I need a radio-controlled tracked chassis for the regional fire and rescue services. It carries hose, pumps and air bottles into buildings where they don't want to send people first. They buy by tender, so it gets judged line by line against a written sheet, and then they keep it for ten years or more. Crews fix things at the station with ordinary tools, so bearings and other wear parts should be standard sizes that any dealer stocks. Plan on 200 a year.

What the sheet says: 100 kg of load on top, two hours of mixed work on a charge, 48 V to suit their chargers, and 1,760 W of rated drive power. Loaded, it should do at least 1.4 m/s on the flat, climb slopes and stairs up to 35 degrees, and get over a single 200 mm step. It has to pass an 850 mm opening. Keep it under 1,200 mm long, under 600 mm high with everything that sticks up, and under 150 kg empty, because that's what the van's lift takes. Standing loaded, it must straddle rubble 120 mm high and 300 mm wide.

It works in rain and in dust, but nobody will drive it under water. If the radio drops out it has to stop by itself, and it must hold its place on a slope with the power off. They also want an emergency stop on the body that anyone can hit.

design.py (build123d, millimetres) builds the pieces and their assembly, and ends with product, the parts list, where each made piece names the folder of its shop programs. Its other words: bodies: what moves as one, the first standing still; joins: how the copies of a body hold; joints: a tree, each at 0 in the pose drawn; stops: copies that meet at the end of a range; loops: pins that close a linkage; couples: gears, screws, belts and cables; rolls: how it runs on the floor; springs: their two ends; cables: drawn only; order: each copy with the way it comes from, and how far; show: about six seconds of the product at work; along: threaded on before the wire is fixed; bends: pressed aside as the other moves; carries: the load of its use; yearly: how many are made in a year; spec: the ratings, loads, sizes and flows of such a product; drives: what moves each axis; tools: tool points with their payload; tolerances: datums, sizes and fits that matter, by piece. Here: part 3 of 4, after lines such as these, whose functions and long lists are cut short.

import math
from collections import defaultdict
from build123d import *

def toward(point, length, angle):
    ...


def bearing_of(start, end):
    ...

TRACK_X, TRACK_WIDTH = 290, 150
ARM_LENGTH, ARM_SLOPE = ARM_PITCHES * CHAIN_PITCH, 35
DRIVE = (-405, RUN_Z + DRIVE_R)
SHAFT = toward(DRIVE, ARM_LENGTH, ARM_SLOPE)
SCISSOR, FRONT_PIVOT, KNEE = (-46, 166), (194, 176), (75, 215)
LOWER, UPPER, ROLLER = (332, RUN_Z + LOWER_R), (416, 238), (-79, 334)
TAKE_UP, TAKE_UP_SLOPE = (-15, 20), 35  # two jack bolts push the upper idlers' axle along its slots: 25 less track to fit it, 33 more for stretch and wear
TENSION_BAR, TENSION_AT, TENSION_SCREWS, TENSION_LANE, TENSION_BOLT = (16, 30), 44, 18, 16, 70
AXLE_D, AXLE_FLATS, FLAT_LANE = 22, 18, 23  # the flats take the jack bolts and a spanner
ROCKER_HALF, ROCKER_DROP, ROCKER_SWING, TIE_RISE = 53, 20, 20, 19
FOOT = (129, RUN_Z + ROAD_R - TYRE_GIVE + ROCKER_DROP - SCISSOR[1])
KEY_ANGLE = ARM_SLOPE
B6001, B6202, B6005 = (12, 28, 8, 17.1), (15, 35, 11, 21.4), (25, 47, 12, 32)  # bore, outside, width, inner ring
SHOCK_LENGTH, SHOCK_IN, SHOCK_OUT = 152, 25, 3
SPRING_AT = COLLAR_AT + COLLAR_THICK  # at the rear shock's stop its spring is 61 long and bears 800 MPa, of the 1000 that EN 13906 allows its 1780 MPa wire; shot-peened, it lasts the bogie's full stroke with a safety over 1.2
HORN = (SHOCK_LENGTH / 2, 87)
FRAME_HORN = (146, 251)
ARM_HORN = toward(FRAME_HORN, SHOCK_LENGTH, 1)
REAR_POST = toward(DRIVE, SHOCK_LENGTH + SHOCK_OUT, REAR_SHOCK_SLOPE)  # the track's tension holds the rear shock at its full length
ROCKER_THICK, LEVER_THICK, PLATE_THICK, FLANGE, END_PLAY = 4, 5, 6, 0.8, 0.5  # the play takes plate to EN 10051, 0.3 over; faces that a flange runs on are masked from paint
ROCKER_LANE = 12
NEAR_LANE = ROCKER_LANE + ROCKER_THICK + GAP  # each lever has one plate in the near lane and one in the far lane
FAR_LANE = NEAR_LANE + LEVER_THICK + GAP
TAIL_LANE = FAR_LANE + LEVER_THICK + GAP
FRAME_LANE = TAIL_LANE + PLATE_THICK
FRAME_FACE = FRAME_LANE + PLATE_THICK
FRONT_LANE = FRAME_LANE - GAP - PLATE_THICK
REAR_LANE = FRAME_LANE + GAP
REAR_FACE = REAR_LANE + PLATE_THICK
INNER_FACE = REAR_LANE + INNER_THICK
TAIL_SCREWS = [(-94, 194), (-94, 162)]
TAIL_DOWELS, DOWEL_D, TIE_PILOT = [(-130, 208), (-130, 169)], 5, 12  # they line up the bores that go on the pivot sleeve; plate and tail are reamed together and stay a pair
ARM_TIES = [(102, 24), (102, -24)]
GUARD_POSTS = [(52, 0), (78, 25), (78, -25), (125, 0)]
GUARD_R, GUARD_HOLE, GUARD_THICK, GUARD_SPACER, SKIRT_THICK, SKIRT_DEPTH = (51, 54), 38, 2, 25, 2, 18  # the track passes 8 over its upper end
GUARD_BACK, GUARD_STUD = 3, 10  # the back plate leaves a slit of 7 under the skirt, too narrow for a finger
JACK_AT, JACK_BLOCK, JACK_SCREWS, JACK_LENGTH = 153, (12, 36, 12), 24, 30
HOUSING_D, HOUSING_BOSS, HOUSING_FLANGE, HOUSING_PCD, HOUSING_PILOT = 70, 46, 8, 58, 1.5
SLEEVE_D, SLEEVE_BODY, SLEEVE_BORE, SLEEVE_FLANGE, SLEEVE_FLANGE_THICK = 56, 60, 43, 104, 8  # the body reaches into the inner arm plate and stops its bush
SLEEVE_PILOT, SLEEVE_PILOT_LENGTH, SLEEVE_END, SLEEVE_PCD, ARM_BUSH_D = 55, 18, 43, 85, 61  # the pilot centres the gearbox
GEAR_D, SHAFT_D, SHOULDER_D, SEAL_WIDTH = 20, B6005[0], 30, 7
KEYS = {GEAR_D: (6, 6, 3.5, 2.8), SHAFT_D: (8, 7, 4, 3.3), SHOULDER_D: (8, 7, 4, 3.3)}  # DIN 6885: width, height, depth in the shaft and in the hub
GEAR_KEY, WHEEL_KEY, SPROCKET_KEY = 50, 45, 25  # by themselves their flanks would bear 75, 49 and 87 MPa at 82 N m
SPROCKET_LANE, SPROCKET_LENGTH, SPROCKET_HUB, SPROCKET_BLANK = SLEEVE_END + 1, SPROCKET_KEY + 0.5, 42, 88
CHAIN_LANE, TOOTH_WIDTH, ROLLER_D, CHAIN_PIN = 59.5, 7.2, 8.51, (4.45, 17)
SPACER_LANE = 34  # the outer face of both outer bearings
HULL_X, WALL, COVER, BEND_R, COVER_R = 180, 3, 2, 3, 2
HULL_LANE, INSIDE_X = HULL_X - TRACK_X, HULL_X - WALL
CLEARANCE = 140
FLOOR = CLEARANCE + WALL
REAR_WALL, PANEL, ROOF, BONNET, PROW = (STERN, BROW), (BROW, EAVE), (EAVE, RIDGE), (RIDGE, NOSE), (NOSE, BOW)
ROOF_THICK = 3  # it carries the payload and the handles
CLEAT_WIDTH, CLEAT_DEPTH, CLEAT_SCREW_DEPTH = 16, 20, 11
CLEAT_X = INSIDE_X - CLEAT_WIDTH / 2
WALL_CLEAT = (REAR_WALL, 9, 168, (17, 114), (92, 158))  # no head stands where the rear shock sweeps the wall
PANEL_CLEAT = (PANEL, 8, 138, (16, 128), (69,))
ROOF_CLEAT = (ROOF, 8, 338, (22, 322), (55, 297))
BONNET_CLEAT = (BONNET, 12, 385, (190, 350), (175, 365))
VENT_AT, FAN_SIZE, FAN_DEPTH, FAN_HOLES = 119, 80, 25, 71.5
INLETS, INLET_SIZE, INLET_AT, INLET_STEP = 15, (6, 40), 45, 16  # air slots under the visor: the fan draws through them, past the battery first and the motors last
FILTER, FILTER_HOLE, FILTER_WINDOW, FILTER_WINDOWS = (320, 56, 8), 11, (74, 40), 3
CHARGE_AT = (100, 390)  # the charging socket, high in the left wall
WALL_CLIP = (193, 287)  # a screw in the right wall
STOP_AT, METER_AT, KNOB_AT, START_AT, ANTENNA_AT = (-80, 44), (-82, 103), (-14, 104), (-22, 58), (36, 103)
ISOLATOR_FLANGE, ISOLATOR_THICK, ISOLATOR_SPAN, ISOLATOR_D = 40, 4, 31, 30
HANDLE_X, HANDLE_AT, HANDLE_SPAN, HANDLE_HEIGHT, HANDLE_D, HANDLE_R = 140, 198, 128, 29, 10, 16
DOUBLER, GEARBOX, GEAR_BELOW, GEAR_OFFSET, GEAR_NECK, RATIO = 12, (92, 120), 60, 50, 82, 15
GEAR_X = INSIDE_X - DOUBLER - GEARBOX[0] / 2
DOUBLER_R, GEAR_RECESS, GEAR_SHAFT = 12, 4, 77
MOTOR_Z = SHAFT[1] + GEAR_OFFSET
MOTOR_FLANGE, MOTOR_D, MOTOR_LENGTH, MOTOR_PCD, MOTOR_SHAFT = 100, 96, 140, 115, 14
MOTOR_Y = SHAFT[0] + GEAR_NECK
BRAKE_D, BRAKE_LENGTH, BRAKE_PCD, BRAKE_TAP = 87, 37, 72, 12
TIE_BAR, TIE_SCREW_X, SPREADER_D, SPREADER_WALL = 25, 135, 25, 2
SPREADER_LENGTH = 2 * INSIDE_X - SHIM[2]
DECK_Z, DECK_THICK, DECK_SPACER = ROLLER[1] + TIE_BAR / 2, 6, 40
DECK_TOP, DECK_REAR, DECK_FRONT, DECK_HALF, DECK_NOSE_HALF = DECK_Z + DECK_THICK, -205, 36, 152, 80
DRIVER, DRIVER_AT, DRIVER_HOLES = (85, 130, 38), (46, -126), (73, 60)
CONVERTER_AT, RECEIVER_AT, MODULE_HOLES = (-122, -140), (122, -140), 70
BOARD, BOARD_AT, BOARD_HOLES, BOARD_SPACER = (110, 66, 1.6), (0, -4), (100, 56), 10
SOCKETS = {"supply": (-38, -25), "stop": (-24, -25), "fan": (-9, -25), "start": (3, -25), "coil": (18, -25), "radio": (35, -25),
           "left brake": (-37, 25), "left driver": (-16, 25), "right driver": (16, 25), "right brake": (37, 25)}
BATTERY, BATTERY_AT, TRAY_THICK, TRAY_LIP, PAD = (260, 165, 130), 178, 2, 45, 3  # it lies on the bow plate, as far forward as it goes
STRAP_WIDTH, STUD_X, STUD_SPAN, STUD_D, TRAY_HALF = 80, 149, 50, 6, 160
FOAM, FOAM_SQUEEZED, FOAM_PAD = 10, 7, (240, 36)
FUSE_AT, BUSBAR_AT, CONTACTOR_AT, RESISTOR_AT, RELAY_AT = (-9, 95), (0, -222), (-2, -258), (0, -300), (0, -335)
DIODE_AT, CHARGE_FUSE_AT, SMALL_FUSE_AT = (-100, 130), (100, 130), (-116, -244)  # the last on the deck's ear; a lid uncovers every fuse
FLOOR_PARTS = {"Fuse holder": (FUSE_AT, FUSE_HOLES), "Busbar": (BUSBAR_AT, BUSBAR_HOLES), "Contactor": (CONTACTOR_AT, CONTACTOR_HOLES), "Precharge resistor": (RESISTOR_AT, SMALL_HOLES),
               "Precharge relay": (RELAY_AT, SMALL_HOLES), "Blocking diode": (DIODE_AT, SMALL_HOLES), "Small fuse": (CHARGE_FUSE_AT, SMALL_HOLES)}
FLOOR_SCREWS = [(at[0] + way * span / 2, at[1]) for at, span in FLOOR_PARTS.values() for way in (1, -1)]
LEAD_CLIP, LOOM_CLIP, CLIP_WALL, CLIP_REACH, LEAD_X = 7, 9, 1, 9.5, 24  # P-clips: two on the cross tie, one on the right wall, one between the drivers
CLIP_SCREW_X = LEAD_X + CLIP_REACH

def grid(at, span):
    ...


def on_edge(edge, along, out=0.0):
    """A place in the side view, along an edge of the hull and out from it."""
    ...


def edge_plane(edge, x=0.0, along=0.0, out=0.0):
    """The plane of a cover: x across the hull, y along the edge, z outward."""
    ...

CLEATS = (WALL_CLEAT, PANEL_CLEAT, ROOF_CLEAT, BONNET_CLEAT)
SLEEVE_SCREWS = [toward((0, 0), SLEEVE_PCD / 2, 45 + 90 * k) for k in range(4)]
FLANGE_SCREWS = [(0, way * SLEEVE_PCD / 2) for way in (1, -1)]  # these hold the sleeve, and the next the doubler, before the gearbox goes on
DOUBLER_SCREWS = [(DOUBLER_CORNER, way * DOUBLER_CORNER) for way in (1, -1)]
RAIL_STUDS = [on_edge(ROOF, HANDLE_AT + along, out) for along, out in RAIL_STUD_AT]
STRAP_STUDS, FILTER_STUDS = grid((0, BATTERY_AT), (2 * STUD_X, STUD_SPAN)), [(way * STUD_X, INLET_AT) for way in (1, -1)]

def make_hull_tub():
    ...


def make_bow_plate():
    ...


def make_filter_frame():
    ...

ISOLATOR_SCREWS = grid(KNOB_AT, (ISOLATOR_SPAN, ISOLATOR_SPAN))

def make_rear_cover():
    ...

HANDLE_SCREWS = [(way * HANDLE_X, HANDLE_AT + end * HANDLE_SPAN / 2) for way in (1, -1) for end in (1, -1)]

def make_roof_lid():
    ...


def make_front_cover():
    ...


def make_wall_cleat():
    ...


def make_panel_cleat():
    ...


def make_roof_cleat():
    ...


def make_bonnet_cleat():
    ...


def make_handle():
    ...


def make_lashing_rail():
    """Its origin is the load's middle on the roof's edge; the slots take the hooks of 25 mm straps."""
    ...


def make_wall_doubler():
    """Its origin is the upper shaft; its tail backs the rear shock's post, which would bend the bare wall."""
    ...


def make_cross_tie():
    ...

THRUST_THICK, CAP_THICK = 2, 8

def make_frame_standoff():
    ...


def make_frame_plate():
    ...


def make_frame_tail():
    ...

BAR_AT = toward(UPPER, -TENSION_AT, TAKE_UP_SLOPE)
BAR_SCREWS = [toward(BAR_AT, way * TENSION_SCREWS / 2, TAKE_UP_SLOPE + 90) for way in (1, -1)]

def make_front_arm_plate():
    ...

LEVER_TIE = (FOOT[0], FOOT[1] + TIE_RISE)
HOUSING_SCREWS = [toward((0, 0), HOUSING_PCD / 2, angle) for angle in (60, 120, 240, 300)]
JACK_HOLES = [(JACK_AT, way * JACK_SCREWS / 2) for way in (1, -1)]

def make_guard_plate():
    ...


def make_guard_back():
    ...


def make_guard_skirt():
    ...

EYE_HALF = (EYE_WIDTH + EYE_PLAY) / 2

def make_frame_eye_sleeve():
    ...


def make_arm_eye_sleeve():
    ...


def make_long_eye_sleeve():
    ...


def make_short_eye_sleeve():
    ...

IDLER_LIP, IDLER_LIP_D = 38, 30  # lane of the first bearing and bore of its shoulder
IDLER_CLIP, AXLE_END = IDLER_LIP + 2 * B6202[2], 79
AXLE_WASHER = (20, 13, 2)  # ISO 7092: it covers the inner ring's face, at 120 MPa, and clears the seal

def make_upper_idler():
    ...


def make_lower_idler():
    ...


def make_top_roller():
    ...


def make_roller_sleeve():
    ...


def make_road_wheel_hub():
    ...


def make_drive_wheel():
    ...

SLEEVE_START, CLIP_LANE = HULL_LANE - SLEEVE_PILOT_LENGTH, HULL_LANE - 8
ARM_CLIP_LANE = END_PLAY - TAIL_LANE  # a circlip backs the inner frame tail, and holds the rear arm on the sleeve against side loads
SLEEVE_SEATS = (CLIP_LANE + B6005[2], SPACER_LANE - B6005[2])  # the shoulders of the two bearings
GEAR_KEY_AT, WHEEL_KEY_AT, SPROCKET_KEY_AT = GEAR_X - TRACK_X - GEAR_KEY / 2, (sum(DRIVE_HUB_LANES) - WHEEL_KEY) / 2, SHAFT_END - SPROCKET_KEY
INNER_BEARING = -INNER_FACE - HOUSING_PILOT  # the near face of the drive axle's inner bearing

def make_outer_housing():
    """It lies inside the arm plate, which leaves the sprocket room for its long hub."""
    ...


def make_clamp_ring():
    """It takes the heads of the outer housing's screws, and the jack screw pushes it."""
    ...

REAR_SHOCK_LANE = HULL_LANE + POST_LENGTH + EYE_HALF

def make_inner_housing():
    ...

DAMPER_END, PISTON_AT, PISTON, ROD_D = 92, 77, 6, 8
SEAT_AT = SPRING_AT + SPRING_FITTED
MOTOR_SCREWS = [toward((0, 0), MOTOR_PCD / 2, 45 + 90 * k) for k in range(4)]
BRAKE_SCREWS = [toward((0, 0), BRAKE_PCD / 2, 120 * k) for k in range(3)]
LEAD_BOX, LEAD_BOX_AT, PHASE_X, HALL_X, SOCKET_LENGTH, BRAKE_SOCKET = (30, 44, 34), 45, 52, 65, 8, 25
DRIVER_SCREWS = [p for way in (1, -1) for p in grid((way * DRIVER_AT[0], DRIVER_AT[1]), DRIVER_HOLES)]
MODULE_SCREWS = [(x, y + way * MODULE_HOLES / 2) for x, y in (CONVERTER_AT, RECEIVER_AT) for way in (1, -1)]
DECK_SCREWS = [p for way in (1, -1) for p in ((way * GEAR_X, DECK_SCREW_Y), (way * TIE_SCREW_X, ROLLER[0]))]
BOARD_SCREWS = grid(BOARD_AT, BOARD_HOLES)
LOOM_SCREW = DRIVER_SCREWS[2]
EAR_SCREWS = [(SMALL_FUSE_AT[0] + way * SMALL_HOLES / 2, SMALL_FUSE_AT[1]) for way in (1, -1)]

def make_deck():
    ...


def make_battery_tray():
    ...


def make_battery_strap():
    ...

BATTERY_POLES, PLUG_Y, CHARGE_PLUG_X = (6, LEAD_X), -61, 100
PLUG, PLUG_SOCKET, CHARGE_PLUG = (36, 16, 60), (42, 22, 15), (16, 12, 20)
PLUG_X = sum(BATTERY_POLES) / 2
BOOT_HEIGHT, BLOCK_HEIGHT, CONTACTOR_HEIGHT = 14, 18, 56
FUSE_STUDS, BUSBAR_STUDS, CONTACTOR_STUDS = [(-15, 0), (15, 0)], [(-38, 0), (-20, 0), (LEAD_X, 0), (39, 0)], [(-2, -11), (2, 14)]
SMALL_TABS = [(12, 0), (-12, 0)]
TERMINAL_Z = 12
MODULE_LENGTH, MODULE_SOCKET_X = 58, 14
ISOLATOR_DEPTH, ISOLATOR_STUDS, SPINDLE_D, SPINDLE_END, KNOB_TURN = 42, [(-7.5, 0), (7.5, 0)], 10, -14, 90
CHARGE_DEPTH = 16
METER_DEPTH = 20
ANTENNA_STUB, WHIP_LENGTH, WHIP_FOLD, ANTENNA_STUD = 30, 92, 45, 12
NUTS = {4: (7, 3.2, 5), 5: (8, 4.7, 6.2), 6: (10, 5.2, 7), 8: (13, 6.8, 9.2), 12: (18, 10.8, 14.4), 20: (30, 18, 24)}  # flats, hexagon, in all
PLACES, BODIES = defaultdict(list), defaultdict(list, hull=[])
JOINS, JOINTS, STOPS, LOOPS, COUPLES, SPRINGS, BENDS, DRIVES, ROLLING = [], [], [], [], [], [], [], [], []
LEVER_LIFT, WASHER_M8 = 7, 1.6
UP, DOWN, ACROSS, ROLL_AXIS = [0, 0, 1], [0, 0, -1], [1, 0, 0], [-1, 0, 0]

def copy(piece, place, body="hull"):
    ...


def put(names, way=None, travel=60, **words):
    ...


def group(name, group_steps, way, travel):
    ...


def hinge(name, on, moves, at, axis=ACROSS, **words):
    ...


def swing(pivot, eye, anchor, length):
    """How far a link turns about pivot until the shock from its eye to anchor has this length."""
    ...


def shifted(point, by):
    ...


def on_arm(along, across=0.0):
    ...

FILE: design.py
class Side:
    """One track unit. Its methods place the copies and return the steps that fit them."""

    def __init__(self, name, sign):
        self.name, self.sign, self.riders = name, sign, []

    def way(self, way=1):
        return [self.sign * way, 0, 0]

    def point(self, lane, at):
        return [self.sign * (TRACK_X + lane), *at]

    def body(self, name):
        return f"{self.name} {name}"

    def round(self, piece, lane, at, body="hull", way=1, turn=0):
        """A copy whose z points outward (way = 1) or toward the hull."""
        return copy(piece, Plane(self.point(lane, at), x_dir=(0, *toward((0, 0), 1, turn)), z_dir=self.way(way)), body)

    def flat(self, piece, lane, way, thickness, body="hull", at=(0, 0), turn=0, reverse=False):
        """A plate drawn in the side view, from way * lane away from the middle of the track."""
        faces = sorted(self.sign * (TRACK_X + way * u) for u in (lane, lane + thickness))
        return copy(piece, Plane((faces[reverse], *at), x_dir=(0, *toward((0, 0), 1, turn + 180 * reverse)), z_dir=(-1 if reverse else 1, 0, 0)), body)

    def screws(self, piece, lane, places, body="hull", way=1, travel=30):
        return put([self.round(piece, way * lane, at, body, way) for at in places], self.way(way), travel)

    def bearing(self, size, lane, at, inner_body, outer_body, seat, way=1, travel=40):
        rings = [self.round(f"Bearing {size} inner", lane, at, inner_body, way), self.round(f"Bearing {size} outer", lane, at, outer_body, way)]
        JOINS.append([rings[1], seat, "press"])
        return put(rings, self.way(way), travel)

    def bushed(self, plate_copy, piece, lane, at, body, way):
        bush = self.round(piece, lane, at, body, way)
        JOINS.append([bush, plate_copy, "press"])
        return put(bush, self.way(way), 20)

    def wheel_joint(self, body, on, lane, at, wheel):
        hinge(body, on, body, self.point(lane, at), ROLL_AXIS)
        self.riders.append((body, wheel))

    def idler(self, piece, at, on, way, turn=0):
        body = self.body(f"{'outer' if way > 0 else 'inner'} {piece.lower()}")
        wheel = self.round(piece, 0, at, body, way, turn)
        clip = self.round("Circlip 35", way * IDLER_CLIP, at, body, way)
        self.wheel_joint(body, on, way * (IDLER_LIP + B6202[2]), at, wheel)
        bearings = [self.bearing(6202, way * (IDLER_LIP + k * B6202[2]), at, on, body, wheel, way) for k in (0, 1)]
        return body, [put(wheel), *bearings, put(clip, self.way(way), 20)]

    def wheel_nuts(self, places, body, way):
        return [self.screws("Axle washer", IDLER_CLIP, places, body, way), self.screws("Lock nut M12", IDLER_CLIP + AXLE_WASHER[2], places, body, way)]

    def road_wheel(self, name, at, on):
        body = self.body(name)
        hub, tyre = self.round("Road wheel hub", 0, at, body), self.round("Road wheel tyre", 0, at, body)
        clip = self.round("Circlip 28", B6001[2], at, body)
        JOINS.append([tyre, hub, "overmould"])
        self.wheel_joint(body, on, 0, at, tyre)
        return group(body, [put(hub), put(tyre, self.way(), 30), *(self.bearing(6001, lane, at, on, body, hub) for lane in (-B6001[2], 0)), put(clip, self.way(), 20),
                            put(self.round("Road wheel axle", 0, at, on), self.way(-1), 30), put(self.round("Road wheel spacer", B6001[2], at, on), self.way(), 20)], self.way(), 40)

    def rocker(self, end, at, lever, way, tie):
        body = self.body(f"{end} rocker")
        axles = [shifted(at, (k * ROCKER_HALF, -ROCKER_DROP)) for k in (1, -1)]
        inner, outer = (self.flat("Rocker plate", ROCKER_LANE, k, ROCKER_THICK, body, at) for k in (-1, 1))
        bush = self.round("Rocker bush", 0, at, body, way)
        JOINS.extend([bush, side_plate, "press"] for side_plate in (inner, outer))
        hinge(body, lever, body, self.point(0, at), range=[-ROCKER_SWING, ROCKER_SWING], after={self.body("front lever"): LEVER_LIFT, self.body("rear lever"): -LEVER_LIFT}, holds_by="load")
        STOPS.extend({"joint": body, "at": k * ROCKER_SWING, "between": [outer, tie]} for k in (1, -1))
        wheels = [step for k, axle in enumerate(axles, 1) for step in self.road_wheel(f"{end} road wheel {k}", axle, body)]
        return group(body, [put(inner), put(bush, self.way(), 30), *wheels, put(outer, self.way(), 30),
                            *(self.screws("Screw M6x12", ROCKER_LANE + ROCKER_THICK, axles, body, k) for k in (1, -1))], self.way(), 70)

    def shock(self, name, lane, head, foot, head_on, foot_on, out=0):
        """A shock from its body's eye at head to its rod's at foot. Where its rod stands further out, its collar is screwed after it."""
        case, rod = self.body(f"{name} shock body"), self.body(f"{name} shock rod")
        along = [0, *toward((0, 0), 1, bearing_of(head, foot))]
        back, stroke = [-k for k in along], [out - SHOCK_OUT, out + SHOCK_IN]
        eye = Plane(self.point(lane, head), x_dir=ACROSS, z_dir=along)
        place = eye.offset(out)
        parts = [copy("Shock body", eye, case), copy("Shock rod", place, rod)]
        spring = copy("Shock spring", place.offset(SPRING_AT))
        hinge(self.body(f"{name} shock eye"), head_on, case, eye.origin)
        JOINTS.append({"name": self.body(f"{name} shock"), "type": "slide", "on": case, "moves": rod, "at": list(place.offset(PISTON_AT).origin), "axis": back, "range": stroke})
        STOPS.extend({"joint": self.body(f"{name} shock"), "at": end, "between": parts} for end in stroke)
        LOOPS.append({"between": [rod, foot_on], "at": self.point(lane, foot), "axis": ACROSS})
        SPRINGS.append({"copy": spring, "from": [case, list(place.offset(SPRING_AT).origin)], "to": [rod, list(place.offset(SEAT_AT).origin)]})
        return [put(parts), put(spring, back, 150), put(copy("Shock collar", place, case), back, 60)]

    def sprung(self, name, on, pivot, eye, anchor, **words):
        """A link that the ground's load sets against its shock; the shock's stroke ends its range."""
        ends = sorted(swing(pivot, eye, anchor, length) for length in (SHOCK_LENGTH - SHOCK_IN, SHOCK_LENGTH + SHOCK_OUT))
        hinge(name, on, name, self.point(0, pivot), range=ends, holds_by="load", **words)

    def eye_bolt(self, piece, at, body, outer, inner):
        return [self.screws(piece, outer, [at], body, 1, 110), self.screws("Lock nut M8", inner, [at], body, -1)]

    def bogie(self):
        levers = {1: self.body("front lever"), -1: self.body("rear lever")}
        spot = {k: [shifted(SCISSOR, (k * y, z)) for y, z in (FOOT, LEVER_TIE, HORN)] for k in levers}

        def lane(k, way):
            return FAR_LANE if k == way else NEAR_LANE

        def lever_plate(k, way, first=False):
            made = self.flat("Scissor lever", lane(k, way), way, LEVER_THICK, levers[k], SCISSOR, reverse=k < 0)
            bush = self.bushed(made, "Pivot bush", way * (lane(k, way) + LEVER_THICK), SCISSOR, levers[k], way)
            return group(f"{levers[k]} plate {way + 2}", [put(made), bush], None if first else self.way(way), 70)

        fitting = [*lever_plate(1, -1, first=True), put(self.round("Scissor tube", -TAIL_LANE, SCISSOR), self.way(), 70), *lever_plate(-1, -1)]
        for k, end in ((1, "front"), (-1, "rear")):
            # The range is one lever's with the other held; the two also rock together by 15 degrees either way
            self.sprung(levers[k], "hull", SCISSOR, spot[k][2], spot[-k][2], after={levers[-k]: 0})
            pins = [self.round("Lever pin", -lane(k, -1), at, levers[k]) for at in spot[k][:2]]
            fitting += [put(pins, self.way()), self.screws("Screw M6x12", lane(k, -1) + LEVER_THICK, spot[k][:2], levers[k], -1), *self.rocker(end, spot[k][0], levers[k], k, pins[1])]
        for k in (-1, 1):
            fitting += [*lever_plate(k, 1), self.screws("Screw M6x12", lane(k, 1) + LEVER_THICK, spot[k][:2], levers[k])]
        sleeves = [put(self.round("Long eye sleeve" if k == way else "Short eye sleeve", 0, spot[k][2], levers[k], way), self.way(way), 20) for k in levers for way in (1, -1)]
        fitting += group(self.body("bogie shock"), self.shock("bogie", 0, spot[-1][2], spot[1][2], levers[-1], levers[1]) + sleeves, UP, 60)
        for k in levers:
            fitting += self.eye_bolt("Screw M8x65", spot[k][2], levers[k], lane(k, 1) + LEVER_THICK, lane(k, -1) + LEVER_THICK)
        return fitting

    def idlers(self, way):
        body, fitting = self.body("front arm"), []
        for piece, at, turn in (("Lower idler", LOWER, 10), ("Upper idler", UPPER, 23)):
            fitting += group(*self.idler(piece, at, body, way, turn), self.way(way), 50)
        return [self.screws("Idler spacer", FRONT_LANE + PLATE_THICK, (LOWER, UPPER), body, way, 50), *fitting, *self.wheel_nuts((LOWER, UPPER), body, way)]

    def front_arm(self):
        """With its tensioner and its inner idlers."""
        body, face = self.body("front arm"), FRONT_LANE + PLATE_THICK
        self.sprung(body, "hull", FRONT_PIVOT, ARM_HORN, FRAME_HORN)
        inner, outer = (self.flat("Front arm plate", FRONT_LANE, way, PLATE_THICK, body) for way in (-1, 1))
        back = [0, *toward((0, 0), -1, TAKE_UP_SLOPE)]

        def behind_axle(piece, distance, travel):
            return put([copy(piece, Plane(self.point(way * TENSION_LANE, toward(UPPER, -distance, TAKE_UP_SLOPE)), x_dir=ACROSS, z_dir=back), body) for way in (1, -1)], back, travel)

        return [put(inner), self.bushed(inner, "Pivot bush", -face, FRONT_PIVOT, body, -1), put([self.round("Idler axle", 0, at, body, turn=TAKE_UP_SLOPE) for at in (LOWER, UPPER)], self.way(), 70),
                put(self.round("Tension bar", 0, BAR_AT, body, turn=TAKE_UP_SLOPE), self.way(), 70), self.screws("Screw M6x16", face, BAR_SCREWS, body, -1),
                behind_axle("Nut M8", TENSION_AT + TENSION_BAR[0] / 2, 20), behind_axle("Bolt M8x70", AXLE_FLATS / 2 + TENSION_BOLT, 80),
                put(outer, self.way()), self.bushed(outer, "Pivot bush", face, FRONT_PIVOT, body, 1), self.screws("Screw M6x16", face, BAR_SCREWS, body),
                put(self.round("Front tube", -FRAME_LANE, FRONT_PIVOT), self.way(), 80), *self.idlers(-1)]

    def rear_arm_side(self, way):
        """An arm plate with its bush, its bearing housing and the jack screw that tensions the chain."""
        body, axle, turn = self.body("rear arm"), self.body("drive wheel"), 180 + ARM_SLOPE
        piece, face = ("Rear arm plate", REAR_FACE) if way > 0 else ("Inner arm plate", INNER_FACE)
        arm_plate = self.flat(piece, REAR_LANE, way, face - REAR_LANE, body, SHAFT, turn)
        if way > 0:
            housing, ring_copy = self.round("Outer housing", 0, DRIVE, body, turn=turn), self.round("Clamp ring", face, DRIVE, body, turn=turn)
            bearing = self.bearing(6005, SPACER_LANE, DRIVE, axle, body, housing, -1)
        else:
            housing, ring_copy = self.round("Inner housing", -face, DRIVE, body, -1, turn), self.round("Nut ring", -REAR_LANE, DRIVE, body, -1, turn)
            bearing = self.bearing(6202, INNER_BEARING - B6202[2], DRIVE, axle, body, housing)
        up_the_arm, lane = [0, *toward((0, 0), 1, ARM_SLOPE)], way * (face + JACK_BLOCK[2] / 2)
        jack, lock = (Plane(self.point(lane, on_arm(along)), x_dir=(0, -up_the_arm[2], up_the_arm[1]), z_dir=up_the_arm) for along in (ARM_LENGTH - HOUSING_D / 2 - JACK_LENGTH, JACK_AT - JACK_BLOCK[0] / 2))
        return [put(arm_plate), self.bushed(arm_plate, "Arm bush", way * REAR_LANE, SHAFT, body, -way), put(ring_copy, self.way(), 30),
                *group(self.body(f"housing {way + 2}"), [put(housing), bearing], self.way(-1), 30),
                self.screws("Screw M6x25", face + HOUSING_FLANGE, [on_arm(ARM_LENGTH + x, y) for x, y in HOUSING_SCREWS], body, way),
                put(self.round("Jack block", way * face, on_arm(JACK_AT), body, way, turn), self.way(way), 30),
                self.screws("Screw M5x16", -REAR_LANE, [on_arm(*p) for p in JACK_HOLES], body, -way),
                put(copy("Nut M6", lock, body), up_the_arm, 20), put(copy("Bolt M6x30", jack, body), up_the_arm, 40)]

    def key(self, diameter, length, lane, at, body, shaft):
        radial, (width, _, depth, _) = [0, *toward((0, 0), 1, KEY_ANGLE)], KEYS[diameter]
        made = copy(f"Key {width}x{length}", Plane(self.point(lane + length / 2, toward(at, diameter / 2 - depth, KEY_ANGLE)), x_dir=ACROSS, z_dir=radial), body)
        JOINS.append([made, shaft, "press"])
        return put(made, self.way(), 30) if length == SPROCKET_KEY else put(made, radial, 8)

    def drive_axle(self):
        body, turn = self.body("drive wheel"), KEY_ANGLE
        self.axle, self.wheel = (self.round(piece, 0, DRIVE, body, turn=turn) for piece in ("Drive axle", "Drive wheel"))
        JOINS.append([self.wheel, self.axle, "press"])
        hinge(body, self.body("rear arm"), body, self.point(0, DRIVE), ROLL_AXIS)
        return [put(self.axle), self.key(SHOULDER_D, WHEEL_KEY, WHEEL_KEY_AT, DRIVE, body, self.axle), put(self.wheel, self.way(), 110)]

    def frame(self, way):
        frame_plate = self.flat("Frame plate", FRAME_LANE, way, PLATE_THICK)
        dowels = [self.round("Dowel 5x12", way * TAIL_LANE, at, way=way) for at in TAIL_DOWELS]
        JOINS.extend([dowel, frame_plate, "press"] for dowel in dowels)
        return [put(frame_plate), put(dowels, self.way(-way), 20), put(self.flat("Frame tail", TAIL_LANE, way, PLATE_THICK), self.way(-way), 20),
                self.screws("Cap screw M6x12", FRAME_FACE, TAIL_SCREWS, way=way)]

    def suspension(self):
        """Frames, bogie and both arms are built on the bench, and stacked one by one on the hull's three pivots."""
        arm, front = self.body("rear arm"), self.body("front arm")
        self.sprung(arm, "hull", SHAFT, DRIVE, REAR_POST)
        ties, eye_face, post_face = [on_arm(*p) for p in ARM_TIES], REAR_SHOCK_LANE - EYE_HALF, REAR_SHOCK_LANE + EYE_HALF

        def tie_screws(way):
            face = REAR_FACE if way > 0 else INNER_FACE
            return [self.screws("Washer M8", face, ties, arm, way), self.screws("Screw M8x16", face + WASHER_M8, ties, arm, way)]

        def stacked(name, fitting):
            return group(self.body(name), fitting, self.way(), 200)

        eyes = [put(self.round(piece, 0, at, body, way), self.way(way), 20) for piece, at, body in (("Frame eye sleeve", FRAME_HORN, "hull"), ("Arm eye sleeve", ARM_HORN, front)) for way in (1, -1)]
        return [put([self.round("Frame standoff", HULL_LANE, at) for at in (SCISSOR, FRONT_PIVOT)], self.way(), 200),
                *stacked("rear shock", [*self.shock("rear", REAR_SHOCK_LANE, REAR_POST, DRIVE, "hull", arm, SHOCK_OUT), put(self.round("Shock post", post_face, REAR_POST, way=-1), self.way(-1), 30),
                                        self.screws("Washer M8", post_face, [REAR_POST]), self.screws("Screw M8x55", post_face + WASHER_M8, [REAR_POST], travel=60)]),
                self.screws("Lock nut M8", WALL + DOUBLER - HULL_LANE, [REAR_POST], way=-1), put(self.round("Arm post", eye_face, DRIVE, arm), self.way(), 30),
                *stacked("inner arm side", [*self.rear_arm_side(-1), put([self.round("Arm tie", 0, at, arm) for at in ties], self.way(), 30), *tie_screws(-1)]),
                self.screws("Washer M8", -eye_face, [DRIVE], arm, -1), self.screws("Screw M8x35", WASHER_M8 - eye_face, [DRIVE], arm, -1, 50),
                *stacked("inner frame", [*self.frame(-1), put(self.round("Frame tie", -FRAME_LANE, KNEE), self.way()), self.screws("Screw M8x20", FRAME_FACE, [KNEE], way=-1)]),
                put(self.round("Circlip 56", ARM_CLIP_LANE, SHAFT), self.way(), 110),
                *stacked("bogie", self.bogie()), *stacked("front arm", self.front_arm()), *stacked("drive axle", self.drive_axle()),
                *stacked("outer frame", self.frame(1)), self.screws("Screw M8x20", FRAME_FACE, [KNEE]),
                *stacked("outer arm side", self.rear_arm_side(1)), *tie_screws(1),
                self.screws("Washer M20", FRAME_FACE, [SCISSOR], travel=40), self.screws("Lock nut M20", FRAME_FACE + 3, [SCISSOR], travel=40),
                self.screws("Thrust washer", FRAME_FACE, [FRONT_PIVOT]), self.screws("Pivot cap", FRAME_FACE + THRUST_THICK, [FRONT_PIVOT]),
                self.screws("Screw M10x25", FRAME_FACE + THRUST_THICK + CAP_THICK, [FRONT_PIVOT], travel=40),
                *group(self.body("front shock"), self.shock("front", 0, FRAME_HORN, ARM_HORN, "hull", front) + eyes, UP, 80),
                *self.eye_bolt("Cap screw M8x95", FRAME_HORN, "hull", FRAME_FACE, FRAME_FACE),
                *self.eye_bolt("Screw M8x80", ARM_HORN, front, FRONT_LANE + PLATE_THICK, FRONT_LANE + PLATE_THICK)]

    def gear_motor(self):
        shaft, rotor, turn = self.body("drive"), self.body("rotor"), KEY_ANGLE
        x, forward = self.sign * GEAR_X, [0, 1, 0]
        face = Plane((x, MOTOR_Y, MOTOR_Z), x_dir=self.way(), z_dir=forward)
        tail = face.offset(MOTOR_LENGTH)
        gearbox = [copy("Gearbox case", Location((x, *SHAFT))), self.round("Gearbox output", GEAR_X - TRACK_X, SHAFT, shaft, turn=turn), copy("Gearbox input", face, rotor)]
        motor = [copy("Motor stator", face), copy("Motor rotor", face, rotor)]
        hinge(shaft, "hull", shaft, self.point(HULL_LANE, SHAFT), ROLL_AXIS)
        hinge(rotor, "hull", rotor, face.origin, forward)
        COUPLES.append({"follows": rotor, "drive": shaft, "ratio": RATIO, "between": [gearbox[2], gearbox[1]], "unit": True})
        # At each track: 440 N rated and 950 N peak, at 1.6 m/s. Climbing 40 degrees takes 38 N m empty and 67 laden, and a laden turn on the spot 64: these are short-time loads,
        # which the motor's thermistor limits. Standing on 40 degrees takes 61; the brake holds 90, which is within the gearbox's 110.
        DRIVES.append({"joint": shaft, "by": motor, "rated": 38, "peak": 82, "speed": 1070, "brake": True})
        return [put(gearbox), put(motor, forward, 50), put([copy("Cap screw M6x20", face * Pos(*p, 10)) for p in MOTOR_SCREWS], forward, 150),
                put([copy("Brake body", tail), copy("Brake disc", tail, rotor)], forward, 40),
                put([copy("Cap screw M4x45", tail * Pos(*p, BRAKE_LENGTH)) for p in BRAKE_SCREWS], forward, 70)]

    def sleeve(self):
        body = self.body("drive")
        sleeve = self.round("Pivot sleeve", 0, SHAFT)
        self.shaft = self.round("Upper shaft", 0, SHAFT, body, turn=KEY_ANGLE)
        clip, seal = self.round("Circlip 25", CLIP_LANE, SHAFT, body, -1), self.round("Lip seal", SLEEVE_END - SEAL_WIDTH, SHAFT)
        JOINS.append([seal, sleeve, "press"])
        return [put(sleeve), self.bearing(6005, SLEEVE_SEATS[1], SHAFT, body, "hull", sleeve), put(self.shaft, self.way(-1), 220),
                self.bearing(6005, SLEEVE_SEATS[0], SHAFT, body, "hull", sleeve, -1, 130), put(clip, self.way(-1), 110),
                put(seal, self.way(), 40), put(self.round("Shaft spacer", SPACER_LANE, SHAFT, body), self.way()),
                self.key(GEAR_D, GEAR_KEY, GEAR_KEY_AT, SHAFT, body, self.shaft)]

    def drive(self):
        """Doubler and sleeve are screwed on first; the gear motor then slides onto the shaft and the sleeve's pilot."""
        doubler, flange = self.flat("Wall doubler", WALL - HULL_LANE, -1, DOUBLER, at=SHAFT), HULL_LANE + SLEEVE_FLANGE_THICK
        doubler_screws, flange_screws, sleeve_screws = ([shifted(SHAFT, p) for p in places] for places in (DOUBLER_SCREWS, FLANGE_SCREWS, SLEEVE_SCREWS))
        return [put(doubler, self.way(-1), 30), self.screws("Screw M5x12", HULL_LANE, doubler_screws),
                *group(self.body("sleeve"), self.sleeve(), self.way(), 130), self.screws("Cap screw M6x20", flange, flange_screws, travel=180),
                {"group": self.body("gear motor"), "steps": self.gear_motor()}, put("@" + self.body("gear motor"), path=[self.way(-GEAR_SHAFT - 3), [0, 0, 320]]),
                self.screws("Cap screw M8x40", flange, sleeve_screws, travel=180)]

    def chain_drive(self):
        arm, end = self.body("rear arm"), SPROCKET_LANE + SPROCKET_LENGTH
        posts, back, face = [on_arm(*p) for p in GUARD_POSTS], REAR_FACE + GUARD_BACK, REAR_FACE + GUARD_BACK + GUARD_SPACER
        fitting, sprockets = [put(self.round("Shaft spacer", SPACER_LANE, DRIVE, self.body("drive wheel")), self.way()),
                              put(self.flat("Guard back", REAR_FACE, 1, GUARD_BACK, arm, SHAFT, 180 + ARM_SLOPE), self.way(), 40), self.screws("Guard spacer", back, posts, arm, travel=40)], []
        for at, body, shaft in ((SHAFT, self.body("drive"), self.shaft), (DRIVE, self.body("drive wheel"), self.axle)):
            sprockets.append(self.round("Sprocket", 0, at, body, turn=KEY_ANGLE))
            screw = self.round("Screw M8x16", end + 2, at, body)
            JOINS.extend([[sprockets[-1], shaft, "press"], [screw, shaft, "glue"]])  # thread locker
            fitting += [self.key(SHAFT_D, SPROCKET_KEY, SPROCKET_KEY_AT, at, body, shaft), put(sprockets[-1], self.way(), 40),
                        self.screws("End washer", end, [at], body), put(screw, self.way(), 30)]
        chain = self.flat("Chain", CHAIN_LANE, 1, 0, arm, SHAFT, 180 + ARM_SLOPE)
        COUPLES.append({"follows": self.body("drive wheel"), "drive": self.body("drive"), "between": sprockets[::-1], "belt": chain})
        guard = [self.flat(piece, lane, 1, thickness, arm, SHAFT, 180 + ARM_SLOPE) for piece, lane, thickness in (("Guard plate", face, GUARD_THICK), ("Guard skirt", face - SKIRT_DEPTH, SKIRT_DEPTH))]
        JOINS.append([*guard, "weld"])  # TIG, stitched
        return [*fitting, put(chain, in_place="threaded"),
                *group(self.body("guard"), [put(guard[0]), put(guard[1], self.way(-1), 20)], self.way(), 40), self.screws("Cap screw M6x12", face + GUARD_THICK, posts, arm)]

    def running_gear(self):
        """The track goes on from the side, before the outer wheels and the guard and with the jack bolts backed off: its lugs are hooked astride
        the drive wheel and the road wheels, and its plain inner edge then slides over the inner idlers. The jack bolts tension it last."""
        track, cord = self.flat("Track", 0, 1, 0), self.flat("Track cord", 0, 1, 0)
        JOINS.append([track, cord, "overmould"])
        fitting = [*self.suspension(), *group(*self.idler("Top roller", ROLLER, "hull", -1), self.way(), 160), put(self.round("Roller sleeve", -IDLER_LIP, ROLLER), self.way(), 130),
                   {"group": self.body("track"), "steps": [put(cord), put(track, in_place="poured")]}, put("@" + self.body("track"), self.way(), 170),
                   *self.idlers(1), *group(*self.idler("Top roller", ROLLER, "hull", 1), self.way(), 50), *self.wheel_nuts([ROLLER], "hull", 1), *self.chain_drive()]
        COUPLES.extend({"follows": body, "drive": self.body("drive wheel"), "between": [wheel, self.wheel], "belt": track} for body, wheel in self.riders)
        BENDS.extend([cord, wheel] for wheel in (self.wheel, *(wheel for body, wheel in self.riders if "idler" in body)))
        ROLLING.append([self.body("drive wheel"), self.wheel])
        return fitting


RIGHT, LEFT = Side("right", 1), Side("left", -1)
SIDES = (RIGHT, LEFT)


def from_below(piece, places, level=CLEARANCE):
    return put([copy(piece, Plane((x, y, level), z_dir=DOWN)) for x, y in places], DOWN, 30)


def from_above(piece, places, level, travel=60):
    return put([copy(piece, Pos(x, y, level)) for x, y in places], UP, travel)


def inward(edge, at, depth):
    return edge_plane(edge, *at, -depth).location * Rot(180, 0, 0)

def on_bow(piece, places, depth, travel=40):
    """Copies that come from inside, square to the bow plate."""
    return put([copy(piece, inward(PROW, at, depth)) for at in places], -edge_plane(PROW).z_dir, travel)


def hull_and_cross_members():
    tub, bow, out = copy("Hull tub", Location()), copy("Bow plate", edge_plane(PROW)), edge_plane(PROW).z_dir
    studs = [copy("Stud M6x20", inward(PROW, at, -WALL)) for at in STRAP_STUDS + FILTER_STUDS]
    rail_studs = [[side.round("Stud M6x20", HULL_LANE - WALL, at) for at in RAIL_STUDS] for side in SIDES]
    JOINS.extend([[bow, tub, "weld"], *([stud, bow, "press"] for stud in studs)])  # TIG corner welds
    JOINS.extend([stud, tub, "press"] for row in rail_studs for stud in row)
    fitting = [put(tub), *group("bow", [put(bow), put(studs, out, 30)], out, 30),
               *(put(row, side.way(-1), 30) for side, row in zip(SIDES, rail_studs)),
               LEFT.screws("Charging socket", HULL_LANE, [CHARGE_AT]), LEFT.screws("Panel nut M12", WALL - HULL_LANE, [CHARGE_AT], way=-1)]
    clip = Plane((INSIDE_X, *WALL_CLIP), x_dir=(0, 1, 0), z_dir=RIGHT.way(-1))
    fitting += [RIGHT.screws("Screw M5x12", HULL_LANE, [WALL_CLIP]), put(copy("Lead clip", clip), clip.z_dir, 20), put(copy("Lock nut M5", clip.offset(CLIP_WALL)), clip.z_dir, 20)]
    for piece, at in (("Scissor shaft", SCISSOR), ("Front shaft", FRONT_PIVOT)):
        left_wall, way_out = Plane((-INSIDE_X, *at), z_dir=ACROSS), [[0, -30, 30], [0, 0, 270]] if at == FRONT_PIVOT else [[0, 0, 300]]
        fitting += [put(copy("Spreader tube", left_wall), path=way_out), put(copy("Spreader shim", left_wall.offset(SPREADER_LENGTH)), path=way_out),
                    put(copy(piece, Plane((0, *at), z_dir=ACROSS)), ACROSS, 560)]
    fitting += [step for side in SIDES for step in side.drive()]
    fitting += [from_above(piece, [at], FLOOR, 320) for piece, (at, _) in FLOOR_PARTS.items()]
    fitting += [from_below("Screw M5x16", FLOOR_SCREWS), from_above("Lock nut M5", FLOOR_SCREWS, FLOOR + 4, 320)]
    clips = [Plane((way * CLIP_SCREW_X, ROLLER[0], DECK_Z - TIE_BAR), x_dir=(way, 0, 0), z_dir=DOWN) for way in (1, -1)]
    tie = [put(copy("Cross tie", Pos(0, *ROLLER))), put([copy("Lead clip", at) for at in clips], DOWN, 20), put([copy("Screw M5x12", at.offset(CLIP_WALL)) for at in clips], DOWN, 20)]
    return [*fitting, *group("cross tie", tie, UP, 150), *(put(side.round("Roller axle", 0, ROLLER), side.way(), 40) for side in SIDES)]


def deck():
    board_z = DECK_TOP + BOARD_SPACER
    built = [put(copy("Deck", Pos(0, 0, DECK_Z))), from_above("Motor driver", [(way * DRIVER_AT[0], DRIVER_AT[1]) for way in (1, -1)], DECK_TOP),
             from_above("Converter", [CONVERTER_AT], DECK_TOP), from_above("Receiver", [RECEIVER_AT], DECK_TOP), from_above("Loom clip", [LOOM_SCREW], DECK_TOP + 4),
             from_above("Screw M4x10", [p for p in DRIVER_SCREWS + MODULE_SCREWS if p != LOOM_SCREW], DECK_TOP + 4), from_above("Screw M4x10", [LOOM_SCREW], DECK_TOP + 4 + CLIP_WALL),
             from_above("Small fuse", [SMALL_FUSE_AT], DECK_TOP), from_above("Screw M5x12", EAR_SCREWS, DECK_TOP + 4),
             from_above("Board spacer", BOARD_SCREWS, DECK_TOP), from_above("Control board", [BOARD_AT], board_z), from_above("Screw M3x6", BOARD_SCREWS, board_z + BOARD[2])]
    return [from_above("Deck spacer", DECK_SCREWS[::2], DECK_Z - DECK_SPACER, 130), *group("deck", built, UP, 110), from_above("Screw M5x16", DECK_SCREWS, DECK_TOP, 100)]


TRAY = Plane(inward(PROW, (0, BATTERY_AT), 0))
PACK = TRAY.offset(TRAY_THICK + PAD)


def filter_and_battery():
    inlet, nut, spare = [(0, INLET_AT)], NUTS[6][1], (FOAM - FOAM_SQUEEZED) / 2
    tray, pad, strap = copy("Battery tray", TRAY), copy("Battery pad", TRAY.offset(TRAY_THICK)), copy("Battery strap", TRAY.offset(TRAY_THICK))
    foams = [copy("Strap pad", PACK * Pos(0, way * STRAP_WIDTH / 4, BATTERY[2] - spare)) for way in (1, -1)]
    linings = [copy("Strap pad", TRAY * Pos(0, way * (BATTERY[1] / 2 - spare), TRAY_LIP - FOAM_PAD[1] / 2) * Rot(-90 * way, 0, 0)) for way in (1, -1)]
    JOINS.extend([*([soft, tray, "glue"] for soft in (pad, *linings)), *([foam, strap, "glue"] for foam in foams)])
    return [on_bow("Nut M6", FILTER_STUDS, 0), on_bow("Air filter", inlet, (nut - FILTER[2]) / 2), on_bow("Filter frame", inlet, nut), on_bow("Lock nut M6", FILTER_STUDS, nut + COVER),
            *group("tray", [put(tray), put(pad, TRAY.z_dir, 50), *(put(lining, TRAY.y_dir * -way, 20) for lining, way in zip(linings, (1, -1)))], TRAY.z_dir, 310),
            put(copy("Battery", PACK), TRAY.z_dir, 310), *group("strap", [put(strap), put(foams, -TRAY.z_dir, 150)], TRAY.z_dir, 310),
            on_bow("Lock nut M6", STRAP_STUDS, 2 * TRAY_THICK, 310), put(copy("Battery plug", PACK * Pos(PLUG_X, PLUG_Y, BATTERY[2])), TRAY.z_dir, 40)]


def cleats():
    fitting = []
    for piece, cleat in zip(("Wall cleat", "Panel cleat", "Roof cleat", "Bonnet cleat"), CLEATS):
        fitting.append(put([copy(piece, edge_plane(cleat[0], side.sign * CLEAT_X)) for side in SIDES], edge_plane(cleat[0]).z_dir, 40))
        fitting += [side.screws("Screw M5x12", HULL_LANE, [on_edge(cleat[0], along, -CLEAT_SCREW_DEPTH) for along in cleat[4]]) for side in SIDES]
    return fitting


def lashing_rails():
    """A nut on each stud holds the rail off the side wall, clear of the roof's skirt."""
    lane, fitting = HULL_LANE + NUTS[6][1], []
    for side in SIDES:
        rail = side.flat("Lashing rail", lane, 1, WALL, at=on_edge(ROOF, HANDLE_AT), turn=bearing_of(*ROOF))
        fitting += [side.screws("Nut M6", HULL_LANE, RAIL_STUDS), put(rail, side.way(), 30), side.screws("Lock nut M6", lane + WALL, RAIL_STUDS)]
    return fitting


def covers():
    def cover_screws(cleat, thickness=COVER):
        return put([copy("Screw M5x12", edge_plane(cleat[0], way * CLEAT_X, along, thickness)) for way in (1, -1) for along in cleat[3]], edge_plane(cleat[0]).z_dir, 20)

    def on_panel(piece, at):
        return copy(piece, edge_plane(PANEL, *at, COVER))

    aft, out, up = (edge_plane(edge).z_dir for edge in (REAR_WALL, PANEL, ROOF))
    rear, meter, fan_screws = copy("Rear cover", Location()), on_panel("Battery meter", METER_AT), grid((0, VENT_AT), (FAN_HOLES, FAN_HOLES))
    JOINS.append([meter, rear, "snap"])
    isolator = [on_panel("Isolator", KNOB_AT), copy("Isolator knob", edge_plane(PANEL, *KNOB_AT, COVER), "isolator knob")]
    hinge("isolator", "hull", "isolator knob", edge_plane(PANEL, *KNOB_AT, COVER).origin, out, range=[0, KNOB_TURN], holds_by=isolator)  # the switch's own detent holds it on or off
    rear_steps = [put(rear), put(copy("Fan", edge_plane(REAR_WALL, 0, VENT_AT, -FAN_DEPTH)), -aft, 30),
                  put([copy("Screw M4x35", edge_plane(REAR_WALL, *at, COVER)) for at in fan_screws], aft, 45), put([copy("Lock nut M4", inward(REAR_WALL, at, FAN_DEPTH)) for at in fan_screws], -aft, 15),
                  put([on_panel("Stop button", STOP_AT), on_panel("Start button", START_AT), on_panel("Antenna", ANTENNA_AT), meter], out, 30),
                  put([on_panel("Stop contact", STOP_AT), copy("Panel nut M12", inward(PANEL, START_AT, 0)), copy("Panel nut M10", inward(PANEL, ANTENNA_AT, 0))], -out, 25),
                  put(isolator, out, 70), put([copy("Screw M4x12", edge_plane(PANEL, *at, COVER + ISOLATOR_THICK)) for at in ISOLATOR_SCREWS], out, 20),
                  put([copy("Lock nut M4", inward(PANEL, at, 0)) for at in ISOLATOR_SCREWS], -out, 60)]
    roof_steps = [put(copy("Roof lid", edge_plane(ROOF))), put([copy("Handle", edge_plane(ROOF, way * HANDLE_X, HANDLE_AT, ROOF_THICK)) for way in (1, -1)], up, 20),
                  put([copy("Screw M5x12", inward(ROOF, at, 0)) for at in HANDLE_SCREWS], -up, 20)]
    return [*group("rear cover", rear_steps, [0, -1, 0], 160), cover_screws(WALL_CLEAT), cover_screws(PANEL_CLEAT),
            put(copy("Front cover", edge_plane(BONNET)), edge_plane(BONNET).z_dir, 40), cover_screws(BONNET_CLEAT), *group("roof", roof_steps, up, 40), cover_screws(ROOF_CLEAT, ROOF_THICK)]


# Bushes go in greased. The M20 nuts take 100 N m, the M12 nuts 30, the screws through the rear shocks' posts 25 and the other shocks' screws 15.
# The jack bolts are set until 100 N bows the track's long top run by 20, and locked before the upper idlers' nuts are tightened.
ORDER = [*hull_and_cross_members(), *deck(), *filter_and_battery(), *cleats(), *lashing_rails(), *(step for side in SIDES for step in side.running_gear()), *covers()]


# ---------------------------------------------------------------- harness
# 48 V rail: battery (30 Ah, 120 A plug) > 80 A fuse > isolator > contactor > both drivers, back by the busbar; 10 mm2 silicone throughout, which that fuse protects.
#   Precharge: 5 A fuse > relay > 22 ohm > the contactor's output. It fills the drivers' capacitors at 2.5 A in 0.3 s; the contactor closes once their undervoltage alarms clear.
#   Each motor takes 21 A rated and 45 A peak, by a 3 x 4 mm2 lead from its driver; its Hall sensors and thermistor go to the same driver.
#   Charging, 4 A: socket > blocking diode > its own 5 A fuse > the battery's charging plug, so the socket's pins are dead. The hull is tied to neither pole.
# 24 V rail: isolator > 5 A fuse > converter (5 A) > control board > fan 0.25 A, two brakes 0.85 A each, contactor coil 0.2 A, relay coil 0.04 A. The meter hangs on the converter's input.
#   The stop button's closed contact feeds both coils and both brakes: pressing it opens contactor and relay, and lets the brakes fall in.
# 5 V rail: the board's step-down module (0.5 A) > its controller and the receiver. The start button, the receiver's two channels, the stop circuit, the contactor's auxiliary
#   contact and each driver's alarm and speed pulses are inputs; speed, direction and enable go to each driver by its signal lead.
#   The brakes open only with both drivers enabled and no alarm, and fall in on an alarm or a runaway; a contactor that has not opened blocks the next start.
def lead(size, finish, *corners):
    """A cable along straight runs, joined by bends of a little over three diameters."""
    points = [Vector(p) for p in corners]
    ways = [(b - a).normalized() for a, b in zip(points, points[1:])]
    through = [(points[0], ways[0])]
    for corner, before, after in zip(points[1:], ways, ways[1:]):
        reach = 3.3 * size * math.tan(math.radians(before.get_angle(after) / 2))
        through += [(corner - before * reach, before), (corner + after * reach, after)]
    through.append((points[-1], ways[-1]))
    return {"d": size, "finish": finish, "through": [["hull", [round(v, 2) for v in point], [round(v, 4) for v in way]] for point, way in through]}


def stud_tops(at, places=SMALL_TABS, height=BLOCK_HEIGHT, level=FLOOR):
    return [(at[0] + x, at[1] + y, level + height + BOOT_HEIGHT) for x, y in places]


def over_pack(x, height):
    return tuple(PACK.from_local_coords((x, PLUG_Y, BATTERY[2] + height)))


def module_socket(at, end, x=0, z=0):
    """The face of a module's front (1) or rear socket."""
    return at[0] - math.copysign(MODULE_SOCKET_X, at[0]) + x, at[1] + end * (MODULE_LENGTH + SOCKET_LENGTH) / 2, DECK_TOP + TERMINAL_Z + z


def at_height(point, z):
    return point[0], point[1], z


def behind_panel(at, depth, x=0, along=0):
    return tuple(edge_plane(PANEL, at[0] + x, at[1] + along, COVER - depth).origin)


def to_socket(name, z):
    socket = shifted(BOARD_AT, SOCKETS[name])
    return (*socket, z), (*socket, DECK_TOP + BOARD_SPACER + BOARD[2] + PLUG_HEIGHT)


def pole(k, run=0):
    """The isolator's input (0) or output terminal."""
    return behind_panel(KNOB_AT, ISOLATOR_DEPTH + BOOT_HEIGHT + run, ISOLATOR_STUDS[k][0])


def power_leads():
    fuse_out, fuse_in = stud_tops(FUSE_AT, FUSE_STUDS)
    left_minus, _, battery_minus, right_minus = stud_tops(BUSBAR_AT, BUSBAR_STUDS)
    switch_in, switch_out = stud_tops(CONTACTOR_AT, CONTACTOR_STUDS, CONTACTOR_HEIGHT)
    plus, minus = [[over_pack(x, PLUG[2] + run) for run in (0, 14)] for x in BATTERY_POLES]
    terminal_y, terminal_z, drop_y = DRIVER_AT[1] - DRIVER[1] / 2, DECK_TOP + TERMINAL_Z, BUSBAR_AT[1]
    clipped, loop_in, loop_out = DECK_Z - TIE_BAR - CLIP_WALL - LEAD_CLIP / 2, pole(0, 80), pole(1, 29)
    leads = [lead(7, PLUS, *plus, at_height(fuse_in, plus[1][2]), fuse_in),
             lead(7, PLUS, fuse_out, at_height(fuse_out, clipped), (-LEAD_X, -150, clipped), (-LEAD_X, -150, 240), (-LEAD_X, -205, 240), loop_in, pole(0)),
             lead(7, PLUS, pole(1), loop_out, (6, -360, 275), at_height(switch_in, 250), switch_in),
             lead(7, MINUS, *minus, (LEAD_X, 90, minus[1][2]), (LEAD_X, 50, clipped), at_height(battery_minus, clipped), battery_minus)]
    for way, stud in ((1, right_minus), (-1, left_minus)):
        def from_driver(x):
            return (way * x, terminal_y, terminal_z), (way * x, drop_y, terminal_z)

        leads += [lead(7, PLUS, *from_driver(10), (way * 10, drop_y, 290), at_height(switch_out, 240), switch_out), lead(7, MINUS, *from_driver(abs(stud[0])), stud)]
        leads += [lead(size, finish, *from_driver(x), (way * x, drop_y, MOTOR_Z), (way * x, MOTOR_Y + LEAD_BOX_AT - SOCKET_LENGTH, MOTOR_Z)) for size, finish, x in ((9, "orange rubber", PHASE_X), (4, SIGNAL, HALL_X))]
    return leads


def bridge(finish, start, end, z):
    """A thin lead from the top of one terminal over to the next."""
    return lead(3, finish, start, at_height(start, z), at_height(end, z), end)


def small_leads():
    """The converter's supply, the precharge path and the charging circuit."""
    tapped, fused = stud_tops(SMALL_FUSE_AT, level=DECK_TOP)
    (relay_out, relay_in), (resistor_in, resistor_out) = stud_tops(RELAY_AT), stud_tops(RESISTOR_AT)
    (diode_out, diode_in), (charge_out, charge_in) = stud_tops(DIODE_AT), stud_tops(CHARGE_FUSE_AT)
    small_minus, switch_out = stud_tops(BUSBAR_AT, BUSBAR_STUDS)[1], stud_tops(CONTACTOR_AT, CONTACTOR_STUDS, CONTACTOR_HEIGHT)[1]
    inlet_plus, inlet_minus = (module_socket(CONVERTER_AT, -1, x, -2) for x in (-3, 3))
    pins = [(CHARGE_DEPTH - HULL_X, CHARGE_AT[0] + y, CHARGE_AT[1]) for y in (2, -2)]
    plug = [[over_pack(CHARGE_PLUG_X + x, CHARGE_PLUG[2] + run) for run in (0, 45)] for x in (3, -3)]
    clip = (INSIDE_X - CLIP_WALL - LEAD_CLIP / 2, WALL_CLIP[0] - CLIP_REACH, WALL_CLIP[1])
    return [lead(3, PLUS, pole(1), pole(1, 12), (-6, -252, 345), (-60, -262, 300), (-75, -262, 398), at_height(tapped, 398), tapped),
            lead(3, PLUS, fused, at_height(fused, 398), (inlet_plus[0] - 8, -205, 398), (inlet_plus[0], -195, inlet_plus[2]), inlet_plus),
            lead(3, MINUS, inlet_minus, (inlet_minus[0], -205, inlet_minus[2]), (-73, -234, inlet_minus[2]), (-46, -236, 290), (-46, -236, 205), at_height(small_minus, 195), small_minus),
            lead(3, PLUS, fused, at_height(fused, 396), (fused[0], -268, 396), (fused[0], -268, 325), (-70, -275, 325), (-70, -320, 200), at_height(relay_in, 195), relay_in),
            bridge(PLUS, relay_out, resistor_in, 190),
            lead(3, PLUS, resistor_out, at_height(resistor_out, 200), (-26, -270, 232), (-18, -244, 232), at_height(switch_out, 228), switch_out),
            lead(3, PLUS, pins[0], (diode_in[0], *pins[0][1:]), at_height(diode_in, 200), diode_in), bridge(PLUS, diode_out, charge_in, 195),
            lead(3, PLUS, charge_out, at_height(charge_out, 195), at_height(clip, 240), at_height(clip, 320), plug[0][1], plug[0][0]),
            lead(3, MINUS, pins[1], (-130, *pins[1][1:]), (-100, 120, 350), (60, 120, 350), plug[1][1], plug[1][0])]


def signal_leads():
    terminal_z, driver_front = DECK_TOP + TERMINAL_Z, DRIVER_AT[1] + DRIVER[1] / 2
    leads = []
    for side in SIDES:
        x, brake = side.sign * DRIVER_AT[0], (side.sign * (GEAR_X - BRAKE_SOCKET), MOTOR_Y + MOTOR_LENGTH + BRAKE_LENGTH + SOCKET_LENGTH, MOTOR_Z)
        leads += [lead(4, SIGNAL, (x, driver_front, terminal_z), (x, driver_front + 11, terminal_z), (x, -22, 386), *to_socket(f"{side.name} driver", 386)),
                  lead(4, SIGNAL, brake, (brake[0], 45, MOTOR_Z), (brake[0], 45, 392), *to_socket(f"{side.name} brake", 392))]
    for at, name, size in ((CONVERTER_AT, "supply", 4), (RECEIVER_AT, "radio", 3)):
        x, y, z = module_socket(at, 1)
        leads.append(lead(size, SIGNAL, (x, y, z), (x, y + 20, z), (x, y + 20, 408), *to_socket(name, 408)))

    def loom(name, x, z):
        """Between the drivers, through the clip, and over to a socket."""
        high, low, rise = DECK_TOP + 30 + z, DECK_TOP + 4 + CLIP_WALL + LOOM_CLIP / 2 + z, LOOM_SCREW[1] + 26 - z
        return (x, -200, high), (x, -170, high), (x, -125, low), (x, rise, low), (x, rise, 394 + z), *to_socket(name, 394 + z)

    stop, start = behind_panel(STOP_AT, 36, along=15), behind_panel(START_AT, 20)
    fan = tuple(edge_plane(REAR_WALL, 24, VENT_AT + FAN_SIZE / 2, -FAN_DEPTH / 2).origin)
    coil, link = ((CONTACTOR_AT[0] + 22, CONTACTOR_AT[1], FLOOR + z) for z in (40, 30))
    relay, aerial = (RELAY_AT[0] + 18, RELAY_AT[1] + 9, FLOOR + 13), behind_panel(ANTENNA_AT, ANTENNA_STUD)
    receiver = module_socket(RECEIVER_AT, -1)
    return leads + [
        lead(4, SIGNAL, stop, behind_panel(STOP_AT, 36, along=38), (-60, -300, 270), (-38, -255, 270), (-36, -245, 380), *loom("stop", -2.5, 0)),
        lead(3, SIGNAL, start, behind_panel(START_AT, 100), (-30, -250, 300), (-28, -240, 372), *loom("start", 0, -2.5)),
        lead(3, SIGNAL, fan, at_height(fan, fan[2] + 14), (40, -340, 300), (36, -300, 240), (26, -250, 380), *loom("fan", 0, 2.5)),
        lead(4, SIGNAL, coil, (48, *coil[1:]), (48, coil[1], 376), *loom("coil", 2.5, 0)),
        lead(3, SIGNAL, link, (44, *link[1:]), (44, *relay[1:]), relay),
        lead(2.5, "white plastic", aerial, behind_panel(ANTENNA_AT, 85), (receiver[0], -260, 320), (receiver[0], -225, terminal_z), receiver),
        *(lead(2, finish, behind_panel(METER_AT, METER_DEPTH, x), behind_panel(METER_AT, 75, x), (-66 + x, -250, 380), (-108 + x, -205, 380), (-108 + x, -185, terminal_z + 3), module_socket(CONVERTER_AT, -1, x, 3))
          for x, finish in ((-2, PLUS), (2, MINUS)))]


PLUS, MINUS, SIGNAL, PLUG_HEIGHT = "red rubber", "black rubber", "grey plastic", 7
CABLES = power_leads() + small_leads() + signal_leads()


def driving(turn, seconds, nose=0, front=0, rear=0, arm=0):
    angles = {"drive": turn, "front arm": nose, "front lever": front, "front rocker": -front, "rear lever": -rear, "rear rocker": rear, "rear arm": -arm}
    return {"move": {side.body(joint): angle for side in SIDES for joint, angle in angles.items()}, "seconds": seconds, "steady": True}


def placed(name, piece):
    return [place * piece for place in PLACES[name]]


if __name__ == "__main__":
    assembly = Compound(children=[
        *placed("Hull tub", make_hull_tub()),  # Hull tub
        *placed("Bow plate", make_bow_plate()),  # Bow plate
        *placed("Rear cover", make_rear_cover()),  # Rear cover
        *placed("Roof lid", make_roof_lid()),  # Roof lid
        *placed("Front cover", make_front_cover()),  # Front cover
        *placed("Battery tray", make_battery_tray()),  # Battery tray
        *placed("Battery strap", make_battery_strap()),  # Battery strap
        *placed("Filter frame", make_filter_frame()),  # Filter frame
        *placed("Lashing rail", make_lashing_rail()),  # Lashing rail
        *placed("Wall cleat", make_wall_cleat()),  # Wall cleat
        *placed("Panel cleat", make_panel_cleat()),  # Panel cleat
        *placed("Roof cleat", make_roof_cleat()),  # Roof cleat
        *placed("Bonnet cleat", make_bonnet_cleat()),  # Bonnet cleat
        *placed("Wall doubler", make_wall_doubler()),  # Wall doubler
        *placed("Cross tie", make_cross_tie()),  # Cross tie
        *placed("Frame standoff", make_frame_standoff()),  # Frame standoff
        *placed("Upper idler", make_upper_idler()),  # Upper idler
        *placed("Lower idler", make_lower_idler()),  # Lower idler
        *placed("Top roller", make_top_roller()),  # Top roller
        *placed("Deck", make_deck()),  # Deck
        *placed("Handle", make_handle()),  # Handle
        *placed("Guard plate", make_guard_plate()),  # Guard plate
        *placed("Guard skirt", make_guard_skirt()),  # Guard skirt
        *placed("Guard back", make_guard_back()),  # Guard back
        *placed("Road wheel hub", make_road_wheel_hub()),  # Road wheel hub
        *placed("Drive wheel", make_drive_wheel()),  # Drive wheel
        *placed("Outer housing", make_outer_housing()),  # Outer housing
        *placed("Clamp ring", make_clamp_ring()),  # Clamp ring
        *placed("Inner housing", make_inner_housing()),  # Inner housing
        *placed("Frame eye sleeve", make_frame_eye_sleeve()),  # Frame eye sleeve
        *placed("Arm eye sleeve", make_arm_eye_sleeve()),  # Arm eye sleeve
        *placed("Long eye sleeve", make_long_eye_sleeve()),  # Long eye sleeve
        *placed("Short eye sleeve", make_short_eye_sleeve()),  # Short eye sleeve
        *placed("Roller sleeve", make_roller_sleeve()),  # Roller sleeve
        *placed("Frame plate", make_frame_plate()),  # Frame plate
        *placed("Frame tail", make_frame_tail()),  # Frame tail
        *placed("Front arm plate", make_front_arm_plate()),  # Front arm plate
